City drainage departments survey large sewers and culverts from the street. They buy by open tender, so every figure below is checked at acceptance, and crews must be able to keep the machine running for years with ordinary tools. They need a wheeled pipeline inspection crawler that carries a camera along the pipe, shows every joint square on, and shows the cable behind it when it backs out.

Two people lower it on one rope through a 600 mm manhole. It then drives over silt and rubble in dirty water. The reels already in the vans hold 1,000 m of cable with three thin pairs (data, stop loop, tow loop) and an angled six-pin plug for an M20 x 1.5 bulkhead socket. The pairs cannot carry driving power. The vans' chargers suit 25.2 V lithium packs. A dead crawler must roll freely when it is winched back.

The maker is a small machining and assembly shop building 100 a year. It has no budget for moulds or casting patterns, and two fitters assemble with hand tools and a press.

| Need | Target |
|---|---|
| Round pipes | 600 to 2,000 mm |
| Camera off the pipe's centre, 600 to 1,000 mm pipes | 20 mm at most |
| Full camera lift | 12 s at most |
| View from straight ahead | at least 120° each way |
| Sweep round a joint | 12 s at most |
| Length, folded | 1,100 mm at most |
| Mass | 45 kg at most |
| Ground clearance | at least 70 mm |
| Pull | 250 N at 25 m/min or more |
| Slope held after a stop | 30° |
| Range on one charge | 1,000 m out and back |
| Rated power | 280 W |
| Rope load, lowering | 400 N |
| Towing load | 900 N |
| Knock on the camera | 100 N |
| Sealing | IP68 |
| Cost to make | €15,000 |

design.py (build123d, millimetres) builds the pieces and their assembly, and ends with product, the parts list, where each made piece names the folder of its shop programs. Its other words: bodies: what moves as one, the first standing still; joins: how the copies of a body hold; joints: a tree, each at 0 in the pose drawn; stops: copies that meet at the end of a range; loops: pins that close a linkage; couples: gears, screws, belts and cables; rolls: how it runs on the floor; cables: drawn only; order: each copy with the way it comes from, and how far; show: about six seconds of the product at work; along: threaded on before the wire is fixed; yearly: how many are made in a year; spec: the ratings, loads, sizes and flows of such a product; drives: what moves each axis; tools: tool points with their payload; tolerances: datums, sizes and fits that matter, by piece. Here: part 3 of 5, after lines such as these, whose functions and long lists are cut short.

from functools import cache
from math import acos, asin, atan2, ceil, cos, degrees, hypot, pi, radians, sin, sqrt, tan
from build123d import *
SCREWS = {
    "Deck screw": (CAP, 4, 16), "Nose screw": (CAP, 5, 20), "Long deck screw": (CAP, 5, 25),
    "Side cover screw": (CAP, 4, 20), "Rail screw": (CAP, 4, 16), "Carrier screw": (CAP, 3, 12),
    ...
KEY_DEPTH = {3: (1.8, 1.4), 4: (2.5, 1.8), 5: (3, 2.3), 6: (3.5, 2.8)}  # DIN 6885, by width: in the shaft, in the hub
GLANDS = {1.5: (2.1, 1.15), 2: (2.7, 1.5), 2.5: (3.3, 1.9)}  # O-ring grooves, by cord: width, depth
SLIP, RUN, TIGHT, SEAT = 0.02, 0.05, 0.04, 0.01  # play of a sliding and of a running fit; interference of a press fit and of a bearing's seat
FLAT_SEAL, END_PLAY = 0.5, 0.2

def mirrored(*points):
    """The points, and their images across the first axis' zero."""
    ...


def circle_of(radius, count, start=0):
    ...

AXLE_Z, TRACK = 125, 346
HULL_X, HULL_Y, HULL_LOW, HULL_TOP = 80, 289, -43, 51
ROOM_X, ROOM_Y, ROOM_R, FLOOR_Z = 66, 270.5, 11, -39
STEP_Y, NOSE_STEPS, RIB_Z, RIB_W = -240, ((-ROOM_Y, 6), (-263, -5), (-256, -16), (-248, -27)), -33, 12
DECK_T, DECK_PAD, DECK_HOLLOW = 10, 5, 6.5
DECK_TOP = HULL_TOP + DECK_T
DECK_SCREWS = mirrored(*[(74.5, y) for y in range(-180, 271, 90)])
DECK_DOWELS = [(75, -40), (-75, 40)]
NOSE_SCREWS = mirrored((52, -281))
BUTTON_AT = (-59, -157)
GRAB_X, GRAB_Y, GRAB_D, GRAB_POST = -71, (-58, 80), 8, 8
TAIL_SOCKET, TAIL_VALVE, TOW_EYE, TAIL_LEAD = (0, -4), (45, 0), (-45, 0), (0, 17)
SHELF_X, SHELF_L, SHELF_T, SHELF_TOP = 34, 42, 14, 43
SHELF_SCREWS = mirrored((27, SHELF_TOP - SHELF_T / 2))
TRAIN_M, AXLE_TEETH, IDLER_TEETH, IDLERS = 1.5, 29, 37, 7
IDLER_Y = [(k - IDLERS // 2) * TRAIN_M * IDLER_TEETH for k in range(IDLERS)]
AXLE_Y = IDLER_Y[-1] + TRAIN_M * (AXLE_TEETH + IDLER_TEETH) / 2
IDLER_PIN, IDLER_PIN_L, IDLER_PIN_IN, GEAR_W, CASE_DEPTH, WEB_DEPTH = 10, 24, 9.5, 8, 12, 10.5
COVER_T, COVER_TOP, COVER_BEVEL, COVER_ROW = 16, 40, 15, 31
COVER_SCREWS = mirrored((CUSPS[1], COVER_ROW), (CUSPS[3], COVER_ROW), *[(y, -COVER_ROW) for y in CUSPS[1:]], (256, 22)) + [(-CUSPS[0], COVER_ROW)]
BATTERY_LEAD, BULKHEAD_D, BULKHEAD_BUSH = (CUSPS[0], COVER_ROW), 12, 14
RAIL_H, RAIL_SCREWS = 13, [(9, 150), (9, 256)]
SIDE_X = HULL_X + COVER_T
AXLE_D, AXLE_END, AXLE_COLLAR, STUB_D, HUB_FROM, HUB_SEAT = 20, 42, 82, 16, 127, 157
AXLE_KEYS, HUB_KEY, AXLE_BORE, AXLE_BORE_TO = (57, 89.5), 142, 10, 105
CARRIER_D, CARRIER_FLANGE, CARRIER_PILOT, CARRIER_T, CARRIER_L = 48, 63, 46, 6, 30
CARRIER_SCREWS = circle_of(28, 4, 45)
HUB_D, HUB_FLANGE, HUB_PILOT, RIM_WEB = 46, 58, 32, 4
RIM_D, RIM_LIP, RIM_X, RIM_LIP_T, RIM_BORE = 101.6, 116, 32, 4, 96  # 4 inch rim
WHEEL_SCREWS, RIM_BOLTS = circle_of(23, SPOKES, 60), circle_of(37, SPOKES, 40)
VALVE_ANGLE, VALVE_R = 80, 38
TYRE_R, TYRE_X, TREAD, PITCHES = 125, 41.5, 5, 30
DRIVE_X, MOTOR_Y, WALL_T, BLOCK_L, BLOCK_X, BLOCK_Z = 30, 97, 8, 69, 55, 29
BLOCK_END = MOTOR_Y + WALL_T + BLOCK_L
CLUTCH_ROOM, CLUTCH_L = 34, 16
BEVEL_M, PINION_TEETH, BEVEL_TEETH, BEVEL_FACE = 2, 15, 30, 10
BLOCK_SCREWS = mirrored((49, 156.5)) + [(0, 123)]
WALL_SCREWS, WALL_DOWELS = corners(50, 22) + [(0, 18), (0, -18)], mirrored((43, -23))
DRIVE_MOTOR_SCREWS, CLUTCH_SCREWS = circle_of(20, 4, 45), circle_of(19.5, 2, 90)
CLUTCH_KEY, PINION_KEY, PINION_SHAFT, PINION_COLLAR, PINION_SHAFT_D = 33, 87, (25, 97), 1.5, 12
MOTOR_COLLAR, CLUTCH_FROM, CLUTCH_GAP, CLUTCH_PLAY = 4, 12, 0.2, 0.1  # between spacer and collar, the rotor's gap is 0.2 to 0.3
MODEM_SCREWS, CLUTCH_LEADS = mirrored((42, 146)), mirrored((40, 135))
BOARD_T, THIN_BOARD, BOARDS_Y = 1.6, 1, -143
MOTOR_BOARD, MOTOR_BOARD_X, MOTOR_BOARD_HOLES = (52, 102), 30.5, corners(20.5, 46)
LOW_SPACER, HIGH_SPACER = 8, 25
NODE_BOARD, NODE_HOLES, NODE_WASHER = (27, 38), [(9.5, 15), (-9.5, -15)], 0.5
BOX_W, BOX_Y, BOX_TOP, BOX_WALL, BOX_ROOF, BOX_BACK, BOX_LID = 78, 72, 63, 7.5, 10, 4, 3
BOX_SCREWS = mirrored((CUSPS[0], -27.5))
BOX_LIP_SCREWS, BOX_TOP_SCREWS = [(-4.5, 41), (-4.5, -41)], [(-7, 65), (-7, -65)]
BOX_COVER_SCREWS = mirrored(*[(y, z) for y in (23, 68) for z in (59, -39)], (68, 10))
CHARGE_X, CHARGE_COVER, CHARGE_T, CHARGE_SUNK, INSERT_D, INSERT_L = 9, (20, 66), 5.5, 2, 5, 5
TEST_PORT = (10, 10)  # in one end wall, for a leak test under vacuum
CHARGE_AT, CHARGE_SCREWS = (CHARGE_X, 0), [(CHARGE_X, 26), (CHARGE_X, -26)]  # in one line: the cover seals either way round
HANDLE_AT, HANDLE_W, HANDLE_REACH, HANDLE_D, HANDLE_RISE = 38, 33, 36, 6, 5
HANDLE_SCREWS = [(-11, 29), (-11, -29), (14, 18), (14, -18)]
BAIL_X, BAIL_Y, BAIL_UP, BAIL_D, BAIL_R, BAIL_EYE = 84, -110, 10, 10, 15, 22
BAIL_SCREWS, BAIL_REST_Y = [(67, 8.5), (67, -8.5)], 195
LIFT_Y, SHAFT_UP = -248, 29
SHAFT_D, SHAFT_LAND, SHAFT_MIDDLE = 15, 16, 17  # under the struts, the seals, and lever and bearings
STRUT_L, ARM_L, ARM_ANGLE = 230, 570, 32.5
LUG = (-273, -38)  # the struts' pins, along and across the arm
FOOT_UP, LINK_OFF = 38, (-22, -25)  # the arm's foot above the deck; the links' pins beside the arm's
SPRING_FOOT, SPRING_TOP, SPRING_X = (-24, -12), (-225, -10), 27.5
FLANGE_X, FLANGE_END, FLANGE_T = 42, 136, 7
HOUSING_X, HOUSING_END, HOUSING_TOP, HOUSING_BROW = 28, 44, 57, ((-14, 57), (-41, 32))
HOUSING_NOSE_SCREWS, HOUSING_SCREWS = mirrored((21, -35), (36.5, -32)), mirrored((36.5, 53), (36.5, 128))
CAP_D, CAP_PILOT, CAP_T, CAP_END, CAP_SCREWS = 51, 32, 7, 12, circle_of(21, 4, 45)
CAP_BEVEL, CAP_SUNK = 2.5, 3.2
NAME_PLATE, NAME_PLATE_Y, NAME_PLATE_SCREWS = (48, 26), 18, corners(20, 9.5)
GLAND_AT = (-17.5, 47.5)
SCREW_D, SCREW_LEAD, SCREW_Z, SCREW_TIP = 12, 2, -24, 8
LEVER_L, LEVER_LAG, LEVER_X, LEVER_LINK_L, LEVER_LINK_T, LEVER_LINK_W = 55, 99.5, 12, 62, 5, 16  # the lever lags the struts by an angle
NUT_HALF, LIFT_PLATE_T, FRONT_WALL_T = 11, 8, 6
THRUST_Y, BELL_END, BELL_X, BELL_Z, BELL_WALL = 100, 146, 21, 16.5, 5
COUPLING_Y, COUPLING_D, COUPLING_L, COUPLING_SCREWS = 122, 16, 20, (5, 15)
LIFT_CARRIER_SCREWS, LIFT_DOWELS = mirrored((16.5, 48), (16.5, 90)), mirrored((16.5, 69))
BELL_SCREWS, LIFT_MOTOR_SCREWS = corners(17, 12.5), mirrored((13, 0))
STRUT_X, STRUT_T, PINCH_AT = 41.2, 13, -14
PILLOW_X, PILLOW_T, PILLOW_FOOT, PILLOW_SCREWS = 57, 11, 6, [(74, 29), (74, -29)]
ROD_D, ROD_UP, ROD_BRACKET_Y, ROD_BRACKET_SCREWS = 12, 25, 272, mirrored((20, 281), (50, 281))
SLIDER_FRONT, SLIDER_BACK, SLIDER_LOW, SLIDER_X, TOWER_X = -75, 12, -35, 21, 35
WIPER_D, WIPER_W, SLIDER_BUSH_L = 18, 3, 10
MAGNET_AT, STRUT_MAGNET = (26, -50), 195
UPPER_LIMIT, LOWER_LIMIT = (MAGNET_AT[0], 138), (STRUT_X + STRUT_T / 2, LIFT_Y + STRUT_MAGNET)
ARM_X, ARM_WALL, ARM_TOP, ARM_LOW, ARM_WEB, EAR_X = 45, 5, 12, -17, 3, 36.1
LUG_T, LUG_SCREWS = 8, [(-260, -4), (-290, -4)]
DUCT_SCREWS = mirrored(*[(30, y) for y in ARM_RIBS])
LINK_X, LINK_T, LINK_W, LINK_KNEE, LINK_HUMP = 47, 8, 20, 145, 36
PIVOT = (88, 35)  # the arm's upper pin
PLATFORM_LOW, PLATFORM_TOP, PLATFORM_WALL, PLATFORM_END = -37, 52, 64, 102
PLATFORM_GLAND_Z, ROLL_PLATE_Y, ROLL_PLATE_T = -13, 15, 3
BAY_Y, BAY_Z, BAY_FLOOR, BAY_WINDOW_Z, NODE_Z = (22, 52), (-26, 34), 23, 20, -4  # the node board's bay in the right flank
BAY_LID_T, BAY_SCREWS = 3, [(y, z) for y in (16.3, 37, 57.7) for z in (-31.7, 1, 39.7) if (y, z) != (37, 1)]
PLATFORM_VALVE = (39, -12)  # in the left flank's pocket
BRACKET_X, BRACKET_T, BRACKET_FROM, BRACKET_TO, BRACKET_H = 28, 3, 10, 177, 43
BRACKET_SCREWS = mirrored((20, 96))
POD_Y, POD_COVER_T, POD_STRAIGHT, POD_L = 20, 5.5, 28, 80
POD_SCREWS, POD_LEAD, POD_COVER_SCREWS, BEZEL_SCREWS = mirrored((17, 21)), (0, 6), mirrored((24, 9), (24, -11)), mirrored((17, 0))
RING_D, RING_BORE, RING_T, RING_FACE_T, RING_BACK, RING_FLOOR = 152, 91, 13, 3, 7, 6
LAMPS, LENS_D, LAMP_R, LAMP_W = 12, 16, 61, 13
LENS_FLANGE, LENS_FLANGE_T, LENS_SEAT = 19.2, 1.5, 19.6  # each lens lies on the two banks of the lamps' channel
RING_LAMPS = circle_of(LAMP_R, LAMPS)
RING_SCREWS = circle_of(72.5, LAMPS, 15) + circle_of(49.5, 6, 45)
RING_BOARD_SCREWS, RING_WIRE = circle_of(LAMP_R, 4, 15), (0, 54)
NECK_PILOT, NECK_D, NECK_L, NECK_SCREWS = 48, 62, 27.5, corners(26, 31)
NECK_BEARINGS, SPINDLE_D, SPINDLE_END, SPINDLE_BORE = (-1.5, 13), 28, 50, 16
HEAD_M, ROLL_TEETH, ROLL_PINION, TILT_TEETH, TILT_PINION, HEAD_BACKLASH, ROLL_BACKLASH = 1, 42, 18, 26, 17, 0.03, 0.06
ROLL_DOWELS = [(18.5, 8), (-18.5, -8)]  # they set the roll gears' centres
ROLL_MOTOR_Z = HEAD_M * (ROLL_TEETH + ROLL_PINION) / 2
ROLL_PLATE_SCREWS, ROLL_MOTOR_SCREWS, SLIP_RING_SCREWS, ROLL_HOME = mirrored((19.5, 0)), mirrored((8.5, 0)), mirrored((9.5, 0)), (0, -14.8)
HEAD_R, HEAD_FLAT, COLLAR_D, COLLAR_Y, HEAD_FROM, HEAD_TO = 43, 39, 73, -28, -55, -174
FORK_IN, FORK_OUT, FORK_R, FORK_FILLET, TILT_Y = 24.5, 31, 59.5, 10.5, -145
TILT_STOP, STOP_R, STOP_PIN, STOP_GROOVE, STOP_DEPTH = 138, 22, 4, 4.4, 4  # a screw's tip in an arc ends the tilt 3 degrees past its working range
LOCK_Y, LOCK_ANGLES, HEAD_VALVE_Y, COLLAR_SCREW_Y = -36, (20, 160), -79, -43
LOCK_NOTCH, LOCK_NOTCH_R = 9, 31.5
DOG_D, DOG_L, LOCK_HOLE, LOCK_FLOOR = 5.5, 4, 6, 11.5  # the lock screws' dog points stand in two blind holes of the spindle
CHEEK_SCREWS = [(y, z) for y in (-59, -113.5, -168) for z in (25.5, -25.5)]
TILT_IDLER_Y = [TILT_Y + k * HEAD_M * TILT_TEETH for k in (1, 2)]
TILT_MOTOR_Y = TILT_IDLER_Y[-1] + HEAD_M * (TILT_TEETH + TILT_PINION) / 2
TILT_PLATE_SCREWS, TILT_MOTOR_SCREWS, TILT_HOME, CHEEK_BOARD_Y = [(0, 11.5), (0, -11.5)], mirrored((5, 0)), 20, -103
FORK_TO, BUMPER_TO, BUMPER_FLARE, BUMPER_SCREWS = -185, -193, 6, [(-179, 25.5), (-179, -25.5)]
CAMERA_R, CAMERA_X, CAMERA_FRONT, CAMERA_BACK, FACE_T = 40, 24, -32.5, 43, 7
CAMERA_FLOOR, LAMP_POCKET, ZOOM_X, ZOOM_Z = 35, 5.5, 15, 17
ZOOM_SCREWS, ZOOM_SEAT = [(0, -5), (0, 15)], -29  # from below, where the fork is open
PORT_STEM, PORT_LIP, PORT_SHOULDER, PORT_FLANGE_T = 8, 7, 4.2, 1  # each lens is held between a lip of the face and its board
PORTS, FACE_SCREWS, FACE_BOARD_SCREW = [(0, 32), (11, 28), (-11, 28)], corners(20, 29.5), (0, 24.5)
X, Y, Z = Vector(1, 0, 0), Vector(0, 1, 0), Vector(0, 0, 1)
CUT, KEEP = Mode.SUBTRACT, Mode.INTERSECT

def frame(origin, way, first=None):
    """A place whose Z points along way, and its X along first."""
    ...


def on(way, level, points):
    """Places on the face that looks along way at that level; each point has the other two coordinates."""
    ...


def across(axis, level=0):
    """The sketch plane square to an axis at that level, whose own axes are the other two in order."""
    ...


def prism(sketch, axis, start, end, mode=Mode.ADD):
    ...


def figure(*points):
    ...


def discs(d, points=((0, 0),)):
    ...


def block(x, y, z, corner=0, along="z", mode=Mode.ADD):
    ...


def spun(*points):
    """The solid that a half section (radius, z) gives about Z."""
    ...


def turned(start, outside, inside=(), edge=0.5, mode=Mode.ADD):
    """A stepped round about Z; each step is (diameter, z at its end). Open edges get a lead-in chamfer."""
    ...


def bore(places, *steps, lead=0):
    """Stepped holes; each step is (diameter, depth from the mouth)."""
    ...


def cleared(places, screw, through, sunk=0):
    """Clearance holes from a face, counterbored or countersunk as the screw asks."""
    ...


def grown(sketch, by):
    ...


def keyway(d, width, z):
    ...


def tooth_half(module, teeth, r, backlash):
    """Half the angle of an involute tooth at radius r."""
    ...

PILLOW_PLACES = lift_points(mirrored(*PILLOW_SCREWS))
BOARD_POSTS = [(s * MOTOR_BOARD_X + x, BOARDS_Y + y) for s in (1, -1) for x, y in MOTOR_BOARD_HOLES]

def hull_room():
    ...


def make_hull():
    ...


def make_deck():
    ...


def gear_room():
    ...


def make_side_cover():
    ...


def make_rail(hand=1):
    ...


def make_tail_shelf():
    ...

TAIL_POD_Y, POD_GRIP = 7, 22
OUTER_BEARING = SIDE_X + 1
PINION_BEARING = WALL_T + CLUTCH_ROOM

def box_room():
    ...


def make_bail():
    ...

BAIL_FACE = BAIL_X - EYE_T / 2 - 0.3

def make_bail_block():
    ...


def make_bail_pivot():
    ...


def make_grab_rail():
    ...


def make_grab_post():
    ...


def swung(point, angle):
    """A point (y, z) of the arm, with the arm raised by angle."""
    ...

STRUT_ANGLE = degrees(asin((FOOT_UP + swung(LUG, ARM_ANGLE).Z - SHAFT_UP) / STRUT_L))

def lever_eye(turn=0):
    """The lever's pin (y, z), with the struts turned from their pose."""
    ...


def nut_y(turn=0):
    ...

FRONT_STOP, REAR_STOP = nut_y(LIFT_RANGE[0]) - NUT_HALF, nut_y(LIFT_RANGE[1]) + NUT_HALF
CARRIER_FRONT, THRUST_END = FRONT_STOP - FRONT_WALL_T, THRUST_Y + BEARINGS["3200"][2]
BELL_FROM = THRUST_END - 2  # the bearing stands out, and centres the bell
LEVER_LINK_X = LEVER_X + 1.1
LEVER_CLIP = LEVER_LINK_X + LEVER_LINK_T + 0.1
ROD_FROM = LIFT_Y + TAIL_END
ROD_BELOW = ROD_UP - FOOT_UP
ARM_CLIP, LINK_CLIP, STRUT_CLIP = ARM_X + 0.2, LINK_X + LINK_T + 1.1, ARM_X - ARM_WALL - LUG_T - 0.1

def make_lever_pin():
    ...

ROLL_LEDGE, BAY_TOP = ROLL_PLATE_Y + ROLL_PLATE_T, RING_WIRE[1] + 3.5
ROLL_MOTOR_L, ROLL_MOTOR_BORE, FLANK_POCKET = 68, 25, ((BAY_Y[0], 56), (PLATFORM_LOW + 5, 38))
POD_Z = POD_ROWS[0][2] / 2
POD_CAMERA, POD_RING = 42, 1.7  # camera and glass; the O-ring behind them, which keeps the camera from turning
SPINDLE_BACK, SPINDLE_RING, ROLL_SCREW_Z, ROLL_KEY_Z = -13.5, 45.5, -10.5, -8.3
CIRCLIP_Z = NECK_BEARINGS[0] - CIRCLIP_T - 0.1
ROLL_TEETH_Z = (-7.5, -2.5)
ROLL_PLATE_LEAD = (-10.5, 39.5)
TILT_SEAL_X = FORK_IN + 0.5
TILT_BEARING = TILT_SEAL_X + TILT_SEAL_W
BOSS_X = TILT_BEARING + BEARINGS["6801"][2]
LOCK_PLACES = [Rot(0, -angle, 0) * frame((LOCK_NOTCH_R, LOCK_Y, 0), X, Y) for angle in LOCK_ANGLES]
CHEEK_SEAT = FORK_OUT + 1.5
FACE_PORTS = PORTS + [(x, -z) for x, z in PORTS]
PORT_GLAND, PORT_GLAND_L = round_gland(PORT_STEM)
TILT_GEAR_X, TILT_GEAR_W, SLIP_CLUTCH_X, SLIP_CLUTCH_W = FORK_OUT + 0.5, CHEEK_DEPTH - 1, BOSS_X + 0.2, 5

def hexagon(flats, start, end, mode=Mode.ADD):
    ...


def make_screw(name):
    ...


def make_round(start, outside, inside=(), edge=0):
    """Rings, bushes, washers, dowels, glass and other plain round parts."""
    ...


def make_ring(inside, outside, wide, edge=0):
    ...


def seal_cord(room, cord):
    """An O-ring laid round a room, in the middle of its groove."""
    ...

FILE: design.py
@cache
def make_tyre():
    blocks = [[(-12, 3.2), (-4, 0.4), (4, 0.4), (12, 3.2), (12, 12.5), (-12, 12.5)],
              [(-12, 14.5), (12, 14.5), (12, 24.5), (4, 27), (-4, 27), (-12, 24.5)],
              [(-12, 33.5), (-3, 29.5), (0, 31), (3, 29.5), (12, 33.5), (12, TYRE_X), (-12, TYRE_X)]]
    bead, under = RIM_D / 2 - 1.1, [(TYRE_R - TREAD, 13.5), (112, 28), (96, 39)]
    both = lambda points: points + [(r, -z) for r, z in points[::-1]]

    def carcass(crown, side, seat):
        with BuildSketch(Plane.XZ) as s:
            with BuildLine():
                Polyline(*both(crown[::-1]))
                for k in (1, -1):
                    ThreePointArc(*[(r, k * z) for r, z in (crown[-1], side, seat[0])])
                Polyline(*both(seat))
            make_face()
        return s.sketch

    tread = figure(*both([(TYRE_R - 0.4, 5), (123, 13.5), (116.5, 27.5), (110, 35.5), (101, TYRE_X - 0.5), (96.5, 37), (110, 27), (117, 13)]))
    with BuildPart() as row:
        for points in blocks:
            prism(figure(*points), "x", 90, TYRE_R + 5)
        prism(tread, "y", -15, 15, KEEP)
        prism(figure((0, 0), (150, -12.6), (150, 12.6)), "z", -TYRE_X, TYRE_X, KEEP)
    with BuildPart() as p:
        revolve(carcass(under, (79, 40.5), [(RIM_LIP / 2 + 0.5, RIM_X), (bead, RIM_X)]), Axis.Z)
        revolve(carcass([(r - 4, z * 0.9) for r, z in under], (79, 36), [(60, 25), (bead + 2, 25)]), Axis.Z, mode=CUT)
        valve = Rot(0, 0, VALVE_ANGLE) * Pos(VALVE_R, 0, 0)  # bent outward, between two spokes
        add([valve * Rot(0, 90, 0) * make_ring(0, 7, bead + 1.5 - VALVE_R), valve * make_round(-4, ((8, 20),))])
        add([valve * Rot(0, 90, 0) * make_ring(0, 2, bead + 4 - VALVE_R), valve * make_round(-1.5, ((3, 20),))], mode=CUT)
        with PolarLocations(0, PITCHES, 90 / PITCHES):
            add([row.part, Rot(0, 0, 180 / PITCHES) * Rot(180, 0, 0) * row.part])
    return p.part


@cache
def make_bevel(teeth, mate, shaft, key, hub, nose, end, screw):
    """A stock straight bevel gear; the apex of its cone is the origin."""
    cone = atan2(teeth, mate)
    reach = BEVEL_M * hypot(teeth, mate) / 2
    small, virtual = 1 - BEVEL_FACE / reach, teeth / cos(cone)
    pitch = BEVEL_M * virtual / 2
    place = lambda rise, side, k: Vector(reach * sin(cone) + rise * cos(cone), side, reach * cos(cone) - rise * sin(cone)) * k
    flank = [(pitch + BEVEL_M * h, tooth_half(BEVEL_M, virtual, pitch + BEVEL_M * h, 0.2)) for h in (-1.45, -0.8, -0.3, 0.3, 0.95)]
    outline = [(r * cos(a) - pitch, s * r * sin(a)) for s in (1, -1) for r, a in flank[::s]]
    tooth = Solid.make_loft([Wire.make_polygon([place(h, t, k) for h, t in outline]) for k in (1, small)], ruled=True)
    toe, heel, back = place(-1.25 * BEVEL_M, 0, small - 0.01), place(-1.25 * BEVEL_M, 0, 1.01), place(-2 * BEVEL_M, 0, 1.01)
    with BuildPart() as p:
        add(spun((shaft / 2, toe.Z), (toe.X, toe.Z), (heel.X, heel.Z), (back.X, back.Z), (hub / 2, back.Z), (hub / 2, nose[1]), (nose[0] / 2, nose[1]), (nose[0] / 2, end), (shaft / 2, end)))
        with PolarLocations(0, teeth):
            add(tooth)
        keyway(shaft, key, (0, end))
        bore(on(Y, hub / 2, [(0, screw[1])]), (screw[0], hub / 2))
    return p.part


BEVEL_GEAR = (BEVEL_TEETH, PINION_TEETH, AXLE_D, 6, 36, (26, 35.5), HULL_X - 12 - DRIVE_X, (5, 28))
BEVEL_PINION = (PINION_TEETH, BEVEL_TEETH, 10, 3, 22, (14.5, AXLE_Y - BLOCK_END - 0.5), AXLE_Y - BLOCK_END, (4, 37))
# Gearmotors: steps of the case (diameter, end), its back, pilot, shaft, screws, their thread and depth
MOTORS = {"Drive motor": (((44, -135), (48, -60), (50, 0)), -162, (30 - RUN, 3), (12, 23), DRIVE_MOTOR_SCREWS, 4, 8),
          "Lift motor": (((26, -88), (30, -43), (32, 0)), -100, (20 - RUN, 2), (6, 13), LIFT_MOTOR_SCREWS, 3, 6),
          "Roll motor": (((20, -36), (22, 0)), -ROLL_MOTOR_L, (10 - RUN, 1.5), (4, 15), ROLL_MOTOR_SCREWS, 2, 4),
          "Tilt motor": (((15, -28), (16, 0)), -60, None, (3, 8), TILT_MOTOR_SCREWS, 2, 5)}


@cache
def make_motor(name):
    steps, back, pilot, shaft, screws, thread, depth = MOTORS[name]
    with BuildPart() as p:
        turned(back, [*steps, pilot] if pilot else steps, edge=0.4)
        turned(-8, [(shaft[0] + 2.2, -5.8), (shaft[0] + 0.1, 4)], edge=0, mode=CUT)
        bore(on(Z, 0, screws), (thread, depth))
    return p.part


@cache
def make_motor_shaft(name):
    d, length = MOTORS[name][3]
    with BuildPart() as p:
        turned(-7.9, [(d + 2, -5.9), (d, length)], edge=0.3)
        if name == "Drive motor":
            turned(MOTOR_COLLAR - 0.8, [(15, MOTOR_COLLAR)], edge=0)
            block((0, d / 2 + 1.5), 2 - SLIP, (CLUTCH_FROM, length - 1))
        else:
            block((d / 2 - 0.5, d), d, (2.5, length), mode=CUT)
    return p.part


@cache
def make_lift_screw():
    end = COUPLING_Y + COUPLING_L / 2
    with BuildPart() as p:
        turned(CARRIER_FRONT - 1, [(SCREW_TIP, FRONT_STOP + 0.3), (SCREW_D, THRUST_Y), (10, COUPLING_Y - 1), (8, end)], edge=0.3)
        block((3.5, 5), 5, (COUPLING_Y, end), mode=CUT)
    return p.part


@cache
def make_lift_nut():
    with BuildPart() as p:
        block(NUT_HALF, NUT_HALF, LEVER_X)
        add(make_lever_pin())  # its trunnions
        bore(on(X, NUT_HALF, [(0, 0)]), (SCREW_D + 0.1, 2 * NUT_HALF), lead=0.5)
    return p.part


@cache
def make_coupling():
    with BuildPart() as p:
        turned(0, [(COUPLING_D, COUPLING_L)], [(8 + SLIP, COUPLING_L / 2 + 0.5), (6 + SLIP, COUPLING_L)], edge=0.3)
        bore(on(X, COUPLING_D / 2, [(0, z) for z in COUPLING_SCREWS]), (4, COUPLING_D / 2))
    return p.part


@cache
def make_keyed_socket(start, outside, hole, deep):
    """The fixed half of a round connector; its contacts are left out."""
    end = outside[-1][1]
    with BuildPart() as p:
        turned(start, outside, [(0, end - deep), (hole, end)], edge=0.4)
        block((0, hole / 2 + 1), 1, (end - deep, end), mode=CUT)
    return p.part


@cache
def make_keyed_plug(body, high, hole, deep):
    with BuildPart() as p:
        turned(0.5 - deep, [(hole - RUN, 0), (body, high)], edge=0.4)
        block((0, hole / 2 + 0.9), 1 - RUN / 2, (1 - deep, 0))
    return p.part


BULKHEAD_L = SIDE_X + BOX_BACK + 2 - ROOM_X


@cache
def make_insert():
    with BuildPart() as p:
        turned(-INSERT_L, [(INSERT_D, 0)], [(3, 0)], edge=0.2)
    return p.part


@cache
def make_clutch_field():
    with BuildPart() as p:
        turned(-CLUTCH_L, [(44.9, 0)], [(22.4, 0)])
        bore(on(Z, 0, CLUTCH_SCREWS), (3, 8))
    return p.part


@cache
def make_clutch_rotor():
    end = PINION_BEARING - PINION_COLLAR
    with BuildPart() as p:
        turned(CLUTCH_FROM, [(42, PINION_BEARING - CLUTCH_L - CLUTCH_GAP), (22, end)], [(PINION_SHAFT_D, end)], edge=0.3)
        keyway(PINION_SHAFT_D, 4, (CLUTCH_FROM, PINION_BEARING))
    return p.part


@cache
def make_modem():
    with BuildPart() as p:
        block(36, 22, (0, 16), 3)
        block(47, 6, (0, 2), 3)
        cleared(on(Z, 2, mirrored((MODEM_SCREWS[0][0], 0))), "Modem screw", 2)
    return p.part


BATTERY_FROM = 14


@cache
def make_battery():
    with BuildPart() as p:
        prism(grown(box_room(), -0.2), "x", BATTERY_FROM, BOX_W + 0.9)
    return p.part


@cache
def make_battery_pad():
    with BuildPart() as p:
        block(55, 15, (0, 15), 4)  # the pack squeezes it by a third
    return p.part


@cache
def make_handle_plate():
    with BuildPart() as p:
        block((-17, 0), 36, (0, 1.5), 6)
        block((-8, 19), 24, (0, 1.5), 4)
        for x in (9, 15):  # pressed ribs
            prism(discs(3, [(x, 1.5)]), "y", -12, 12)
        prism(discs(9, [(0, HANDLE_RISE)]), "y", -26, 26)
        prism(discs(HANDLE_D + 0.2, [(0, HANDLE_RISE)]), "y", -27, 27, CUT)
        cleared(on(Z, 1.5, HANDLE_SCREWS), "Handle screw", 1.5)
    return p.part


@cache
def make_handle_grip():
    with BuildPart() as p:
        with BuildLine():
            FilletPolyline((0, 8), (0, HANDLE_W), (HANDLE_REACH, HANDLE_W), (HANDLE_REACH, -HANDLE_W), (0, -HANDLE_W), (0, -8), radius=6)
        with BuildSketch(across("y", 8)):
            Circle(HANDLE_D / 2)
        sweep()
    return p.part


@cache
def make_button():
    with BuildPart() as p:
        turned(-24, [(12, 0), (24, 12), (17, 12.6)], edge=0.5)
        hexagon(26, 0, 3)
    return p.part


@cache
def make_fill_valve():
    with BuildPart() as p:
        add(spun((0, -10), (4, -10), (4, 0), (12, 0), (12, 0.5), (8.5, 4), (0, 4)))
        hexagon(11, 4, 10)
    return p.part


@cache
def make_tail_socket():
    """Its cup lies in the tail wall, so that the tether's angled plug stays clear of the floor when the crawler lands from the rope."""
    with BuildPart() as p:
        turned(-22, [(20, 0), (27, 4)], [(0, -12), (15, 4)])
        hexagon(27, 0, 4)
        bore(on(Z, 4, [(0, 0)]), (15, 16), lead=0.5)
        prism(discs(1.6, circle_of(4, 5) + [(0, 0)]), "z", -12, -4)
        block((6, 8), 1, (-12, 2))
    return p.part


@cache
def make_charge_socket():
    with BuildPart() as p:
        turned(-13, [(6.5, -8), (8, 0), (10, 2)], [(0, -9), (5.6, 2)], edge=0)
        turned(-9, [(2, 0)], edge=0)
    return p.part


@cache
def make_tow_eye():
    with BuildPart() as p:
        turned(-11, [(8, 0), (20, 6)])
        with Locations((0, 0, 18)):
            Torus(14, 4, rotation=(90, 0, 0))
    return p.part


@cache
def make_gland():
    with BuildPart() as p:
        add(spun((3, -8), (6, -8), (6, 5.5), (7.5, 5.5), (7.5, 17), (6, 22), (3, 22)))
        hexagon(15, 0, 3.5)
        hexagon(15, 6, 13)
        bore(on(Z, 22, [(0, 0)]), (6, 30))
    return p.part


SPRING_TUBE = 160


def spring_eye(z):
    prism(discs(11, [(0, z)]), "x", -6, 6)
    bore(on(X, 6, [(0, z)]), (7, 12))


@cache
def make_spring_tube():
    with BuildPart() as p:
        turned(4, [(7, 12), (12, SPRING_TUBE)], [(0, SPRING_TUBE - 35), (5.1, SPRING_TUBE)])
        spring_eye(0)
    return p.part


@cache
def make_spring_rod():
    with BuildPart() as p:
        turned(-65, [(5, -18), (8, -4)])
        spring_eye(0)
    return p.part


def lens_front(d, high):
    """The half section of a lens's rim and its sunk middle."""
    return [(d / 2, high), (d / 2 - 1.2, high), (d / 2 - 1.6, high - 0.5), (d / 4, high - 0.5), (d / 5, high - 1), (0, high - 1)]


@cache
def make_ring_lens():
    d, under = LENS_D - RUN, -LENS_FLANGE_T
    with BuildPart() as p:
        add(spun((0, under - 1.2), (3, under - 1.2), (5, under), (LENS_FLANGE / 2, under), (LENS_FLANGE / 2, 0), (d / 2, 0), *lens_front(d, RING_FACE_T)))
    return p.part


@cache
def make_port_lens():
    """Its hollow foot stands over the LED."""
    foot, flange, stem, nose = THIN_BOARD - LAMP_POCKET - FLAT_SEAL, (PORT_GLAND - 0.1) / 2, (PORT_STEM - RUN) / 2, PORT_LIP - 0.1
    with BuildPart() as p:
        add(spun((0, foot + 1.5), (2.6, foot + 1.5), (2.6, foot), (3.4, foot), (3.4, 0), (flange, 0), (flange, PORT_FLANGE_T), (stem, PORT_FLANGE_T),
                 (stem, PORT_SHOULDER - 0.1), (nose / 2, PORT_SHOULDER - 0.1), *lens_front(nose, FACE_T - 2)))
    return p.part


# The slip ring's rotor ends in a socket, which a rubber ring turns with the spindle
ROTOR_Z, ROTOR_L, ROTOR_SOCKET, ROTOR_PLUG_L, HEAD_SOCKET_L = 12.1 - ROLL_LEDGE, 19, 10, 4, 12


@cache
def make_slip_ring():
    with BuildPart() as p:
        turned(-2, [(12.4, 19)], [(0, 12), (7.2, 14.2), (5.1, 19)], edge=0)
        block(12.5, 6.5, (-2, 0), 3)
        cleared(on(Z, 0, SLIP_RING_SCREWS), "Slip ring screw", 2)
    return p.part


@cache
def make_zoom_block():
    with BuildPart() as p:
        block(ZOOM_X, (-18, CAMERA_FLOOR), ZOOM_Z, 4, "y")
        prism(discs(29), "y", -31, -18)
        bore(on(-Y, -31, [(0, 0)]), (24, 1), (18, 2.5), (10, 4))
        bore(on(-Z, -ZOOM_Z, ZOOM_SCREWS), (2, 5.5))
    return p.part


# ---------------------------------------------------------------- frames of the links, in the pose as drawn
CHASSIS = Pos(0, 0, AXLE_Z)
DECK = Pos(0, 0, AXLE_Z + DECK_TOP)
LIFT = DECK * Pos(0, LIFT_Y, 0)
SHAFT_AT = (LIFT * Pos(0, 0, SHAFT_UP)).position
STRUT_WAY = Vector(0, cos(radians(STRUT_ANGLE)), sin(radians(STRUT_ANGLE)))
LUG_AT = SHAFT_AT + STRUT_WAY * STRUT_L
FOOT_AT = LUG_AT - swung(LUG, ARM_ANGLE)
TOP_AT = FOOT_AT + swung((-ARM_L, 0), ARM_ANGLE)
LINK_FOOT_AT, LINK_TOP_AT = FOOT_AT + Vector(0, *LINK_OFF), TOP_AT + Vector(0, *LINK_OFF)
SPRING_FOOT_AT, SPRING_TOP_AT = FOOT_AT + Vector(0, *SPRING_FOOT), FOOT_AT + swung(SPRING_TOP, ARM_ANGLE)
SPRING_WAY = (SPRING_TOP_AT - SPRING_FOOT_AT).normalized()
SLIDER = Pos(FOOT_AT)
ARM = SLIDER * Rot(-ARM_ANGLE, 0, 0)
CRANK = frame(SHAFT_AT, X, STRUT_WAY)
PLATFORM = Pos(TOP_AT - Vector(0, *PIVOT))
RING = PLATFORM * Rot(90, 0, 0)
CAMERA = PLATFORM * Pos(0, TILT_Y, 0)
FACE = CAMERA * frame((0, CAMERA_FRONT, 0), -Y, X)
SCREW_AXIS = LIFT * Pos(0, 0, SCREW_Z)
LIFT_SCREW = SCREW_AXIS * frame((0, 0, 0), Y, -Z)
EYE_AT, NUT_AT = (LIFT * Pos(0, *lever_eye())).position, (SCREW_AXIS * Pos(0, nut_y(), 0)).position
SIDES = [CHASSIS, CHASSIS * Rot(0, 0, 180)]  # left, right
FLANKS = [side * Pos(HULL_X, 0, 0) for side in SIDES]
BOXES = [side * Pos(SIDE_X, 0, 0) for side in SIDES]
WHEEL_NAMES = ["left rear", "right rear", "left front", "right front"]
WHEEL_PLACES = [(1, 1, 0), (-1, 1, 0), (1, -1, 4), (-1, -1, 7)]  # side, end, teeth by which it is turned
HUBS = [frame((0, end * AXLE_Y, AXLE_Z), X * s, Y * s) for s, end, _ in WHEEL_PLACES]
AXLES = [hub * Rot(0, 0, 360 * teeth / AXLE_TEETH) for hub, (_, _, teeth) in zip(HUBS, WHEEL_PLACES)]
WHEELS = [axle * Pos(0, 0, TRACK / 2) for axle in AXLES]
IDLER_AXES = [frame((0, y, AXLE_Z), X * s, Y * s) for s in (1, -1) for y in IDLER_Y]
DRIVES = [frame((s * DRIVE_X, MOTOR_Y, AXLE_Z), Y, X * -s) for s in (1, -1)]
PINIONS = [frame((s * DRIVE_X, AXLE_Y, AXLE_Z), -Y, X * -s) for s in (1, -1)]
BAIL = DECK * Pos(0, BAIL_Y, BAIL_UP)
HANDLES = [box * Pos(HANDLE_AT, 0, BOX_TOP) for box in BOXES]
HANDLE_DROP = degrees(asin((HANDLE_RISE - HANDLE_D / 2) / HANDLE_REACH))
SHELF = CHASSIS * Pos(0, HULL_Y, SHELF_TOP)
PODS = [PLATFORM * Pos(0, POD_Y, PLATFORM_TOP + BRACKET_T + POD_Z), SHELF * Pos(0, TAIL_POD_Y, POD_Z)]
CHEEKS = [PLATFORM, PLATFORM * Rot(0, 180, 0)]
ROLL_PLATE = RING * Pos(0, 0, -ROLL_LEDGE)
ROLL_MOTOR = ROLL_PLATE * Pos(0, ROLL_MOTOR_Z, 0)
TILT_MOTOR = PLATFORM * frame((FORK_OUT - 2, TILT_MOTOR_Y, 0), X, Y)
LIFT_MOTOR = SCREW_AXIS * frame((0, BELL_END, 0), -Y, X)
MOTOR_BOARD_Z = RIB_Z + LOW_SPACER
CONTROL_BOARD_Z = MOTOR_BOARD_Z + BOARD_T + HIGH_SPACER


def each(frames, places):
    frames = frames if isinstance(frames, list) else [frames]
    return [f * p for f in frames for p in places]


def along(frames, *levels):
    return each(frames, [Pos(0, 0, z) for z in levels])


def top(frames, level, points):
    return each(frames, on(Z, level, points))


def pair(point, x, turn=1):
    """Left and right of a point, each with its Z outward (inward, if turn is -1)."""
    return [frame(Vector(point) + X * s * x, X * s * turn, Y) for s in (1, -1)]


def key_at(d, width, z):
    return frame((d / 2 - KEY_DEPTH[width][0], 0, z), X, Z)


def cord_at(way, level, cord):
    """A seal in its groove, in the face that looks along way; it is drawn round, into both faces."""
    axis = "xyz"[[abs(c) for c in way].index(1)]
    return Location(across(axis, level - sum(way) * GLANDS[cord][1] / 2))


RING_IN = GLANDS[1.5][1] / 2
FLIP = Rot(180, 0, 0)
BOX_FACE = Location(Plane.YZ)
INNER_POSTS, OUTER_POSTS = ([p for p in BOARD_POSTS if (abs(p[0]) > MOTOR_BOARD_X) == outer] for outer in (False, True))
CAPS = pair(SHAFT_AT, HOUSING_X)
STRUTS = along(CRANK, STRUT_X + STRUT_T / 2, -STRUT_X - STRUT_T / 2)
PILLOWS = [LIFT, LIFT * Rot(0, 0, 180)]
BAIL_BLOCKS = each(DECK * Pos(0, BAIL_Y, 0), [Location(), Rot(0, 0, 180)])
NODES = [PLATFORM * frame((-BAY_FLOOR - NODE_WASHER, sum(BAY_Y) / 2, NODE_Z), -X, -Y), PLATFORM * frame((-FORK_OUT - NODE_WASHER, CHEEK_BOARD_Y, 0), -X, Z)]
FACE_BOARDS = each(FACE * Pos(0, 0, -LAMP_POCKET), [Location(), Rot(0, 0, 180)])
TRUNNIONS = pair(CAMERA.position, 0)
TILT_GEARS = [PLATFORM * frame((TILT_GEAR_X, y, 0), X, Y) for y in (TILT_Y, *TILT_IDLER_Y, TILT_MOTOR_Y)]
SLIDER_ENDS = each(SLIDER, [frame((0, SLIDER_FRONT, ROD_BELOW), Y), frame((0, SLIDER_BACK, ROD_BELOW), -Y)])
SLIP_CLUTCH = TRUNNIONS[0] * Pos(0, 0, SLIP_CLUTCH_X)
ROLL_PINION_AT = RING * Pos(0, ROLL_MOTOR_Z, 0) * Rot(0, 0, 90)

at = {
    # Hull
    "Hull": [CHASSIS], "Deck": along(CHASSIS, HULL_TOP), "Deck seal": [CHASSIS * cord_at(Z, HULL_TOP, 2.5)],
    "Deck dowel": top(CHASSIS, HULL_TOP - 6, DECK_DOWELS), "Deck screw": top(DECK, -4.2, DECK_SCREWS), "Nose screw": top(DECK, 0, NOSE_SCREWS),
    "Long deck screw": top(LIFT, FLANGE_T, HOUSING_NOSE_SCREWS) + top(DECK, PILLOW_FOOT, PILLOW_PLACES) + top(DECK, FLANGE_T, ROD_BRACKET_SCREWS),
    "Side cover": FLANKS, "Side cover seal": each(FLANKS, [cord_at(-X, 0, 2)]), "Side cover screw": each(FLANKS, on(X, COVER_T - 4.2, COVER_SCREWS)),
    "Rail": along(FLANKS, COVER_TOP), "Mirrored rail": along(FLANKS, COVER_TOP),
    "Rail screw": top(FLANKS, COVER_TOP + RAIL_H - 4.2, [(x, s * y) for x, y in RAIL_SCREWS for s in (1, -1)]),
    "Power button": top(DECK, 0, [BUTTON_AT]), "Tail socket": each(CHASSIS, on(Y, HULL_Y, [TAIL_SOCKET])), "Tow eye": each(CHASSIS, on(Y, HULL_Y, [TOW_EYE])),
    "Fill valve": each(CHASSIS, on(Y, HULL_Y, [TAIL_VALVE])) + top(PLATFORM, HEAD_FLAT, [(0, HEAD_VALVE_Y)]) + each(PLATFORM, on(X, BAY_FLOOR, [PLATFORM_VALVE])),
    "Tail shelf": [SHELF], "Shelf screw": each(CHASSIS, on(Y, HULL_Y + 16, SHELF_SCREWS)),
    "Pod feed-through": top(PODS, -POD_Z - 7, [POD_LEAD]) + each(CHASSIS, on(Y, HULL_Y - 15, [TAIL_LEAD])),
    "Grab post": top(DECK, 0, [(GRAB_X, y) for y in GRAB_Y]), "Grab rail": [DECK * frame((GRAB_X, sum(GRAB_Y) / 2, GRAB_POST + GRAB_D / 2 - 1), Y, Z)],
    "Grab rail screw": top(DECK, GRAB_POST + GRAB_D - 2, [(GRAB_X, y) for y in GRAB_Y]),
    "Bail": [BAIL], "Bail block": BAIL_BLOCKS, "Bail block screw": top(BAIL_BLOCKS, BAIL_UP, BAIL_SCREWS), "Bail pivot": pair(BAIL.position, BAIL_FACE),
    "Bail rest": top(CHASSIS, COVER_TOP + RAIL_H, mirrored((HULL_X + COVER_T / 2 - 0.5, BAIL_REST_Y))),
    # Axles and wheels
    "Axle": AXLES, "Axle gear": along(AXLES, AXLE_COLLAR), "Axle key": each(AXLES, [key_at(AXLE_D, 6, AXLE_KEYS[1])]),
    "Axle bearing outer ring": along(HUBS, HULL_X - 12, OUTER_BEARING), "Axle bearing inner ring": along(HUBS, HULL_X - 12, OUTER_BEARING),
    "Axle carrier": along(HUBS, SIDE_X), "Carrier screw": top(HUBS, SIDE_X + CARRIER_T, CARRIER_SCREWS), "Carrier O-ring": along(HUBS, SIDE_X - RING_IN),
    "Axle seal": each(HUBS, [Pos(0, 0, SIDE_X + CARRIER_L - 15), Pos(0, 0, SIDE_X + CARRIER_L - 1) * FLIP]),  # back to back: the outer lip faces the water
    "Idler pin": along(IDLER_AXES, HULL_X - IDLER_PIN_IN), "Idler gear": along(IDLER_AXES, HULL_X + CASE_DEPTH / 2), "Idler bearing": along(IDLER_AXES, HULL_X + 1),
    "Wheel hub": AXLES, "Hub key": each(AXLES, [key_at(STUB_D, 5, HUB_KEY)]), "Axle washer": along(AXLES, HUB_SEAT), "Axle screw": along(AXLES, HUB_SEAT + 2),
    "Tyre": WHEELS, "Outer rim": WHEELS, "Inner rim": each(WHEELS, [FLIP]), "Wheel screw": top(WHEELS, RIM_WEB, WHEEL_SCREWS),
    "Rim bolt": top(WHEELS, RIM_WEB, RIM_BOLTS), "Rim nut": each(WHEELS, on(-Z, -RIM_WEB, RIM_BOLTS)),
    # Wheel drive
    "Drive block": [CHASSIS * Pos(0, MOTOR_Y + WALL_T, 0)], "Motor wall": [CHASSIS * Pos(0, MOTOR_Y, 0)],
    "Drive block screw": top(CHASSIS, 22 - BLOCK_Z, BLOCK_SCREWS), "Motor wall screw": each(CHASSIS, on(-Y, MOTOR_Y, WALL_SCREWS)),
    "Wall dowel": each(CHASSIS, on(-Y, MOTOR_Y + WALL_T + 6, WALL_DOWELS)), "Clutch spacer": DRIVES,
    "Drive motor": DRIVES, "Drive motor shaft": DRIVES, "Drive motor screw": top(DRIVES, WALL_T - 4.2, DRIVE_MOTOR_SCREWS),
    "Clutch field": along(DRIVES, PINION_BEARING), "Clutch rotor": DRIVES, "Clutch screw": top(DRIVES, WALL_T + BLOCK_L, CLUTCH_SCREWS),
    "Pinion shaft": DRIVES, "Clutch key": each(DRIVES, [key_at(PINION_SHAFT_D, 4, CLUTCH_KEY)]), "Pinion key": each(DRIVES, [key_at(10, 3, PINION_KEY)]),
    "Pinion bearing outer ring": along(DRIVES, PINION_BEARING, WALL_T + BLOCK_L - 10), "Pinion bearing inner ring": along(DRIVES, PINION_BEARING, WALL_T + BLOCK_L - 10),
    "Bevel pinion": PINIONS, "Bevel pinion set screw": each(PINIONS, on(Y, 5 + 6, [(0, BEVEL_PINION[-1][1])])),
    "Bevel gear": along(AXLES[:2], DRIVE_X), "Bevel key": each(AXLES[:2], [key_at(AXLE_D, 6, AXLE_KEYS[0])]),
    "Bevel gear set screw": each(AXLES[:2], on(Y, AXLE_D / 2 + 6, [(0, DRIVE_X + BEVEL_GEAR[-1][1])])),
    # Electronics
    "Low spacer": top(CHASSIS, RIB_Z, BOARD_POSTS), "High spacer": top(CHASSIS, MOTOR_BOARD_Z + BOARD_T, OUTER_POSTS),
    "Motor board": top(CHASSIS, MOTOR_BOARD_Z, mirrored((MOTOR_BOARD_X, BOARDS_Y))), "Control board": top(CHASSIS, CONTROL_BOARD_Z, [(0, BOARDS_Y)]),
    "Board screw": top(CHASSIS, MOTOR_BOARD_Z + BOARD_T, INNER_POSTS) + top(CHASSIS, CONTROL_BOARD_Z + BOARD_T, OUTER_POSTS),
    "Modem": top(CHASSIS, BLOCK_Z, [(0, MODEM_SCREWS[0][1])]), "Modem screw": top(CHASSIS, BLOCK_Z + 2, MODEM_SCREWS),
    "Hall switch": each(CHASSIS, on(-Z, HULL_TOP + DECK_HOLLOW + 2, [UPPER_LIMIT, LOWER_LIMIT])) + each(ROLL_PLATE, on(-Z, ROLL_PLATE_T, [ROLL_HOME]))
                   + each(PLATFORM, on(-X, 4.5 - FORK_OUT, [(TILT_Y + TILT_HOME, 0)])),
    "Magnet": each(SLIDER, on(-Z, SLIDER_LOW + 2, [MAGNET_AT])) + each(CAMERA, on(-X, 2 - CAMERA_X, [(TILT_HOME, 0)])),
    "Roll magnet": each(RING, on(-Z, SPINDLE_BACK + 2, [ROLL_HOME])), "Strut magnet": each(STRUTS[0], on(-Y, 1, [(STRUT_MAGNET, 0)])),
    # Battery boxes
    "Battery box": BOXES, "Box gasket": each(BOXES, [Pos(BOX_W, 0, 0) * BOX_FACE]), "Box cover": each(BOXES, [Pos(BOX_W + 1, 0, 0) * BOX_FACE]),
    "Box cover screw": each(BOXES, on(X, BOX_W + 1 + BOX_LID, BOX_COVER_SCREWS)), "Box seal washer": each(BOXES, on(X, BOX_BACK, BOX_SCREWS)),
    "Box screw": each(BOXES, on(X, BOX_BACK + 1.5, BOX_SCREWS)), "Box lip screw": top(BOXES, BOX_TOP, BOX_LIP_SCREWS), "Box top screw": top(BOXES, BOX_TOP - 5, BOX_TOP_SCREWS),

    "Battery": BOXES, "Battery pad": each(BOXES, on(X, BOX_BACK, [(0, 0)])), "Battery socket": each(SIDES, on(X, ROOM_X, [BATTERY_LEAD])),
    "Battery socket bush": each(BOXES, on(X, BOX_BACK, [BATTERY_LEAD])), "Battery plug": each(SIDES, on(X, ROOM_X + BULKHEAD_L, [BATTERY_LEAD])),
    "Battery lead O-ring": each(FLANKS, on(X, -1, [BATTERY_LEAD])),
    "Charge socket": top(BOXES, BOX_TOP, [CHARGE_AT]), "Charge O-ring": top(BOXES, BOX_TOP - GLANDS[2][1] / 2, [CHARGE_AT]), "Charge cover": along(BOXES, BOX_TOP),
    "Test plug washer": each(BOXES, on(-Y, -BOX_Y, [TEST_PORT])), "Test plug": each(BOXES, on(-Y, -BOX_Y - 1.5, [TEST_PORT])),
    "Thread insert": top(BOXES, BOX_TOP, CHARGE_SCREWS), "Charge cover screw": top(BOXES, BOX_TOP + CHARGE_T - CHARGE_SUNK, CHARGE_SCREWS),
    "Handle plate": HANDLES, "Handle grip": each(HANDLES, [Pos(0, 0, HANDLE_RISE) * Rot(0, HANDLE_DROP, 0)]), "Handle screw": top(HANDLES, 1.5, HANDLE_SCREWS),
    # Lift gearbox
    "Lift housing": [LIFT], "Housing seal": [DECK * cord_at(Z, 0, 2)], "Housing screw": top(LIFT, FLANGE_T, HOUSING_SCREWS),
    "Name plate": top(LIFT, HOUSING_TOP, [(0, NAME_PLATE_Y)]), "Name plate screw": top(LIFT * Pos(0, NAME_PLATE_Y, 0), HOUSING_TOP + 1, NAME_PLATE_SCREWS),
    "Cable gland": each(LIFT, on(Y, HOUSING_END, [GLAND_AT])) + each(PLATFORM, on(Y, PLATFORM_WALL, [(0, PLATFORM_GLAND_Z)])),
    "Lift carrier": [LIFT], "Lift carrier screw": each(LIFT, on(-Z, -LIFT_PLATE_T, LIFT_CARRIER_SCREWS)), "Lift dowel": each(LIFT, on(-Z, 6, LIFT_DOWELS)),
    "Lift screw": [LIFT_SCREW], "Lift nut": [frame(NUT_AT, X, Y)], "Screw bush": along(LIFT_SCREW, CARRIER_FRONT),
    "Thrust bearing outer ring": along(LIFT_SCREW, THRUST_Y), "Thrust bearing inner ring": along(LIFT_SCREW, THRUST_Y),
    "Thrust shim": along(LIFT_SCREW, THRUST_END), "Thrust nut": along(LIFT_SCREW, THRUST_END + 1), "Coupling": along(LIFT_SCREW, COUPLING_Y),
    "Coupling set screw": each(LIFT_SCREW, [frame((flat + 5, 0, COUPLING_Y + z), X, Y) for flat, z in zip((3.5, 2.5), COUPLING_SCREWS)]),
    "Motor bell": [SCREW_AXIS * Pos(0, BELL_FROM, 0)], "Motor bell screw": each(SCREW_AXIS, on(Y, BELL_END, BELL_SCREWS)),
    "Lift motor": [LIFT_MOTOR], "Lift motor shaft": [LIFT_SCREW * Pos(0, 0, BELL_END) * FLIP], "Lift motor screw": top(LIFT_MOTOR, BELL_WALL, LIFT_MOTOR_SCREWS),
    "Lever link": [frame(EYE_AT + X * x, X, NUT_AT - EYE_AT) for x in (LEVER_LINK_X, -LEVER_LINK_X - LEVER_LINK_T)], "Lever pin": [frame(EYE_AT, X)],
    "Lever bush": pair(EYE_AT, LEVER_LINK_X) + pair(NUT_AT, LEVER_LINK_X), "Lever clip": pair(EYE_AT, LEVER_CLIP) + pair(NUT_AT, LEVER_CLIP),
    "Lift lever": [CRANK], "Cross shaft": [CRANK], "Lever key": [CRANK * key_at(SHAFT_MIDDLE, 5, 0)], "Strut key": each(STRUTS, [key_at(SHAFT_D, 5, 0)]),
    "Shaft cap": CAPS, "Cap O-ring": along(CAPS, -RING_IN), "Shaft cap screw": top(CAPS, CAP_T - CAP_SUNK, CAP_SCREWS), "Shaft seal": along(CAPS, CAP_END - 7),
    "Shaft bearing outer ring": pair(SHAFT_AT, LEVER_X), "Shaft bearing inner ring": pair(SHAFT_AT, LEVER_X),
    "Strut": STRUTS, "Pinch screw": each(STRUTS, on(Y, 7.5, [(PINCH_AT, 0)])), "Bearing block": PILLOWS, "Block bush": pair(SHAFT_AT, PILLOW_X),
    # Slider, arm and links
    "Guide rod": [DECK * frame((0, ROD_FROM, ROD_UP), Y, X)], "Rod bracket": [DECK * Pos(0, ROD_BRACKET_Y, 0)],
    "Rod set screw": top(DECK, ROD_UP + ROD_D / 2 + 6, [(0, (HULL_Y + ROD_BRACKET_Y) / 2 - 1)]),
    "Slider": [SLIDER], "Slider bush": along(SLIDER_ENDS, WIPER_W), "Rod wiper": SLIDER_ENDS,
    "Arm": [ARM], "Arm lug": each(ARM, [Pos(s * (ARM_X - ARM_WALL - LUG_T / 2), 0, 0) * BOX_FACE for s in (1, -1)]),
    "Lug screw": each(ARM, on(X, ARM_X, LUG_SCREWS) + on(-X, -ARM_X, LUG_SCREWS)),
    "Duct cover": along(ARM, ARM_LOW - 1.5), "Duct cover screw": each(ARM, on(-Z, ARM_LOW - 1.5, DUCT_SCREWS)),
    "Arm bush": pair(FOOT_AT, EAR_X) + pair(TOP_AT, EAR_X), "Arm pin": [frame(FOOT_AT, X)], "Platform pin": pair(TOP_AT, TOWER_X),
    "Arm clip": pair(FOOT_AT, ARM_CLIP) + pair(TOP_AT, ARM_CLIP),
    "Strut bush": pair(LUG_AT, STRUT_X), "Strut pin": pair(LUG_AT, 0), "Strut clip": pair(LUG_AT, STRUT_CLIP, -1),
    "Link": [Pos(LINK_FOOT_AT) * Rot(-ARM_ANGLE, 0, 0) * Pos(x, 0, 0) * BOX_FACE for x in (LINK_X, -LINK_X - LINK_T)],
    "Link bush": pair(LINK_FOOT_AT, LINK_X) + pair(LINK_TOP_AT, LINK_X), "Link pin": [frame(p, X) for p in (LINK_FOOT_AT, LINK_TOP_AT)],
    "Link spacer": pair(LINK_FOOT_AT, TOWER_X) + pair(LINK_TOP_AT, TOWER_X), "Link clip": pair(LINK_FOOT_AT, LINK_CLIP) + pair(LINK_TOP_AT, LINK_CLIP),
    "Link washer": pair(LINK_FOOT_AT, LINK_CLIP - 1) + pair(LINK_TOP_AT, LINK_CLIP - 1),
    "Gas spring tube": [frame(SPRING_FOOT_AT + X * s * SPRING_X, SPRING_WAY, X) for s in (1, -1)],
    "Gas spring rod": [frame(SPRING_TOP_AT + X * s * SPRING_X, SPRING_WAY, X) for s in (1, -1)],
    "Spring pin": pair(SPRING_FOOT_AT, SLIDER_X) + pair(SPRING_TOP_AT, SLIDER_X),
    # Platform, pods and light ring
    "Platform": [PLATFORM], "Platform seal": [PLATFORM * cord_at(-Y, 0, 1.5)],
    "Bay seal": [PLATFORM * cord_at(-X, -TOWER_X, 1.5)], "Bay lid": [PLATFORM * Pos(-TOWER_X - BAY_LID_T, 0, 0) * BOX_FACE],
    "Bay lid screw": each(PLATFORM, on(-X, -TOWER_X - BAY_LID_T, BAY_SCREWS)),
    "Slotted bracket": along(PLATFORM, PLATFORM_TOP), "Bracket screw": top(PLATFORM, PLATFORM_TOP + BRACKET_T, BRACKET_SCREWS),
    "Pod": PODS, "Pod screw": top(PODS, POD_GRIP - POD_Z, POD_SCREWS), "Pod gasket": each(PODS, on(-Y, 0, [(0, 0)])), "Pod cover": each(PODS, on(-Y, -FLAT_SEAL, [(0, 0)])),
    "Pod cover screw": each(PODS, on(-Y, -FLAT_SEAL - 3, POD_COVER_SCREWS)), "Pod bezel": each(PODS, on(Y, POD_L, [(0, 0)])), "Bezel screw": each(PODS, on(Y, POD_L + 3, BEZEL_SCREWS)),
    "Pod glass": each(PODS, on(Y, POD_L - 2, [(0, 0)])), "Rear camera": each(PODS, on(Y, POD_L - POD_CAMERA, [(0, 0)])),
    "Rear camera O-ring": each(PODS, on(Y, POD_L - POD_CAMERA - POD_RING / 2, [(0, 0)])), "Pod lead O-ring": each(PODS, on(-Z, 1 - POD_Z, [POD_LEAD])),
    "Wire grommet": each(RING, on(-Z, 0, [RING_WIRE])) + top(ROLL_PLATE, ROLL_PLATE_T, [ROLL_PLATE_LEAD]),
    "Ring body": [RING], "Outer ring seal": along(RING, RING_T - RING_IN), "Inner ring seal": along(RING, RING_T - RING_IN), "Ring face": along(RING, RING_T),
    "Ring lens": top(RING, RING_T, RING_LAMPS), "Ring lens O-ring": top(RING, RING_T + 1, RING_LAMPS),
    "Ring screw": top(RING, RING_T + RING_FACE_T, RING_SCREWS), "Ring board": along(RING, RING_FLOOR),
    "Lamp board screw": top(RING, RING_FLOOR + BOARD_T, RING_BOARD_SCREWS) + top(FACE_BOARDS, THIN_BOARD, [FACE_BOARD_SCREW]),
    # Roll drive
    "Neck": [RING], "Neck O-ring": along(RING, RING_BACK - RING_IN), "Neck screw": top(RING, RING_BACK + 4, NECK_SCREWS), "Neck seal": along(RING, NECK_L - 7),
    "Neck bearing outer ring": along(RING, *NECK_BEARINGS), "Neck bearing inner ring": along(RING, *NECK_BEARINGS),
    "Spindle": [RING], "Head socket": along(RING, SPINDLE_END), "Head plug": along(RING, SPINDLE_END),
    "Spindle O-ring": along(RING, SPINDLE_RING), "Roll gear": [RING], "Roll pinion": [ROLL_PINION_AT], "Roll pinion hub": [ROLL_PINION_AT],
    "Spindle circlip": along(RING, CIRCLIP_Z), "Roll key": [RING * key_at(25, 4, ROLL_KEY_Z)], "Roll dowel": top(ROLL_PLATE, -5, ROLL_DOWELS),
    "Gear set screw": each(RING, on(Y, 12 + 5, [(0, ROLL_SCREW_Z)])) + each(ROLL_PINION_AT, on(X, 1.5 + 5, [(0, ROLL_SCREW_Z)])),
    "Roll plate": [ROLL_PLATE], "Roll plate screw": top(ROLL_PLATE, ROLL_PLATE_T, ROLL_PLATE_SCREWS),
    "Roll motor": [ROLL_MOTOR], "Roll motor shaft": along(ROLL_PINION_AT, -ROLL_LEDGE),
    "Small motor screw": top(ROLL_MOTOR, ROLL_PLATE_T, ROLL_MOTOR_SCREWS) + top(TILT_MOTOR, 2, TILT_MOTOR_SCREWS + TILT_PLATE_SCREWS),
    "Slip ring": [ROLL_PLATE], "Slip ring rotor": along(RING, ROTOR_Z), "Slip ring screw": each(ROLL_PLATE, on(-Z, -2, SLIP_RING_SCREWS)),
    "Rotor driver": along(RING, ROTOR_Z + ROTOR_L - 6), "Rotor plug": along(RING, ROTOR_Z + ROTOR_L),
    "Node board": NODES, "Node washer": top(NODES, -NODE_WASHER, NODE_HOLES), "Node screw": top(NODES, BOARD_T, NODE_HOLES),
    # Head
    "Head body": [PLATFORM], "Head lock screw": each(PLATFORM, [p * Pos(0, 0, LOCK_FLOOR + SCREWS["Head lock screw"][2] - LOCK_NOTCH_R) for p in LOCK_PLACES]),
    "Collar screw": each(PLATFORM, on(-X, 0.5 - COLLAR_D / 2, [(COLLAR_SCREW_Y, 0)])), "Tilt stop screw": each(PLATFORM, on(X, FORK_OUT, [(TILT_Y, STOP_R)])),
    "Cheek cover": CHEEKS, "Cheek seal": each(CHEEKS, [cord_at(X, FORK_OUT, 1.5)]), "Cheek screw": each(CHEEKS, on(X, CHEEK_SEAT, CHEEK_SCREWS)),
    "Bumper": CHEEKS, "Bumper screw": each(CHEEKS, on(X, CHEEK_SEAT, BUMPER_SCREWS)),
    "Tilt plate": [TILT_MOTOR], "Tilt motor": [TILT_MOTOR], "Tilt motor shaft": [TILT_MOTOR], "Tilt gear": [SLIP_CLUTCH], "Slip clutch": [SLIP_CLUTCH, ROLL_PINION_AT * Pos(0, 0, ROLL_TEETH_Z[0])],
    "Tilt idler": [TILT_GEARS[1] * Rot(0, 0, 180 / TILT_TEETH), TILT_GEARS[2]], "Tilt pinion": TILT_GEARS[3:], "Tilt idler pin": along(TILT_GEARS[1:3], -4.5),
    "Tilt bearing outer ring": along(TRUNNIONS, TILT_BEARING), "Tilt bearing inner ring": along(TRUNNIONS, TILT_BEARING), "Tilt seal": along(TRUNNIONS, TILT_SEAL_X),
    "Camera housing": [CAMERA], "Drive trunnion": TRUNNIONS[:1], "Wire trunnion": TRUNNIONS[1:], "Trunnion grommet": along(TRUNNIONS[1], BOSS_X),
    "Zoom block": [CAMERA], "Zoom block screw": each(CAMERA, on(-Z, ZOOM_SEAT - 0.3, ZOOM_SCREWS)), "Face board": FACE_BOARDS,
    "Zoom seal washer": each(CAMERA, on(-Z, ZOOM_SEAT, ZOOM_SCREWS)),
    "Face gasket": [FACE], "Camera face": along(FACE, FLAT_SEAL), "Window": along(FACE, FLAT_SEAL), "Port lens": top(FACE, FLAT_SEAL, FACE_PORTS),
    "Port O-ring": top(FACE, FLAT_SEAL + PORT_FLANGE_T + PORT_GLAND_L / 2, FACE_PORTS), "Face screw": top(FACE, FLAT_SEAL + FACE_T - 2.2, FACE_SCREWS),
}
REST_H = DECK_TOP + BAIL_UP - BAIL_D / 2 - COVER_TOP - RAIL_H

if __name__ == "__main__":
    assembly = Compound(children=[
        *[place * make_hull() for place in at["Hull"]],  # Hull
        *[place * make_deck() for place in at["Deck"]],  # Deck
        *[place * seal_cord(hull_room(), 2.5) for place in at["Deck seal"]],  # Deck seal
        *[place * make_ring(0, 4, 10, 0.4) for place in at["Deck dowel"]],  # Deck dowel
        *[place * make_screw("Deck screw") for place in at["Deck screw"]],  # Deck screw
        *[place * make_screw("Nose screw") for place in at["Nose screw"]],  # Nose screw
        *[place * make_screw("Long deck screw") for place in at["Long deck screw"]],  # Long deck screw
        *[place * make_side_cover() for place in at["Side cover"]],  # Side cover
        *[place * seal_cord(gear_room(), 2) for place in at["Side cover seal"]],  # Side cover seal
        *[place * make_screw("Side cover screw") for place in at["Side cover screw"]],  # Side cover screw
        *[place * make_rail() for place in at["Rail"]],  # Rail
        *[place * make_rail(-1) for place in at["Mirrored rail"]],  # Mirrored rail
        *[place * make_screw("Rail screw") for place in at["Rail screw"]],  # Rail screw
        *[place * make_button() for place in at["Power button"]],  # Power button
        *[place * make_tail_socket() for place in at["Tail socket"]],  # Tail socket
        *[place * make_tow_eye() for place in at["Tow eye"]],  # Tow eye
        *[place * make_fill_valve() for place in at["Fill valve"]],  # Fill valve
        *[place * make_tail_shelf() for place in at["Tail shelf"]],  # Tail shelf
        *[place * make_screw("Shelf screw") for place in at["Shelf screw"]],  # Shelf screw
        *[place * make_ring(0, 6 - RUN, 18, 0.3) for place in at["Pod feed-through"]],  # Pod feed-through
        *[place * make_grab_post() for place in at["Grab post"]],  # Grab post
        *[place * make_grab_rail() for place in at["Grab rail"]],  # Grab rail
        *[place * make_screw("Grab rail screw") for place in at["Grab rail screw"]],  # Grab rail screw
        *[place * make_bail() for place in at["Bail"]],  # Bail
        *[place * make_bail_block() for place in at["Bail block"]],  # Bail block
        *[place * make_screw("Bail block screw") for place in at["Bail block screw"]],  # Bail block screw
        *[place * make_bail_pivot() for place in at["Bail pivot"]],  # Bail pivot
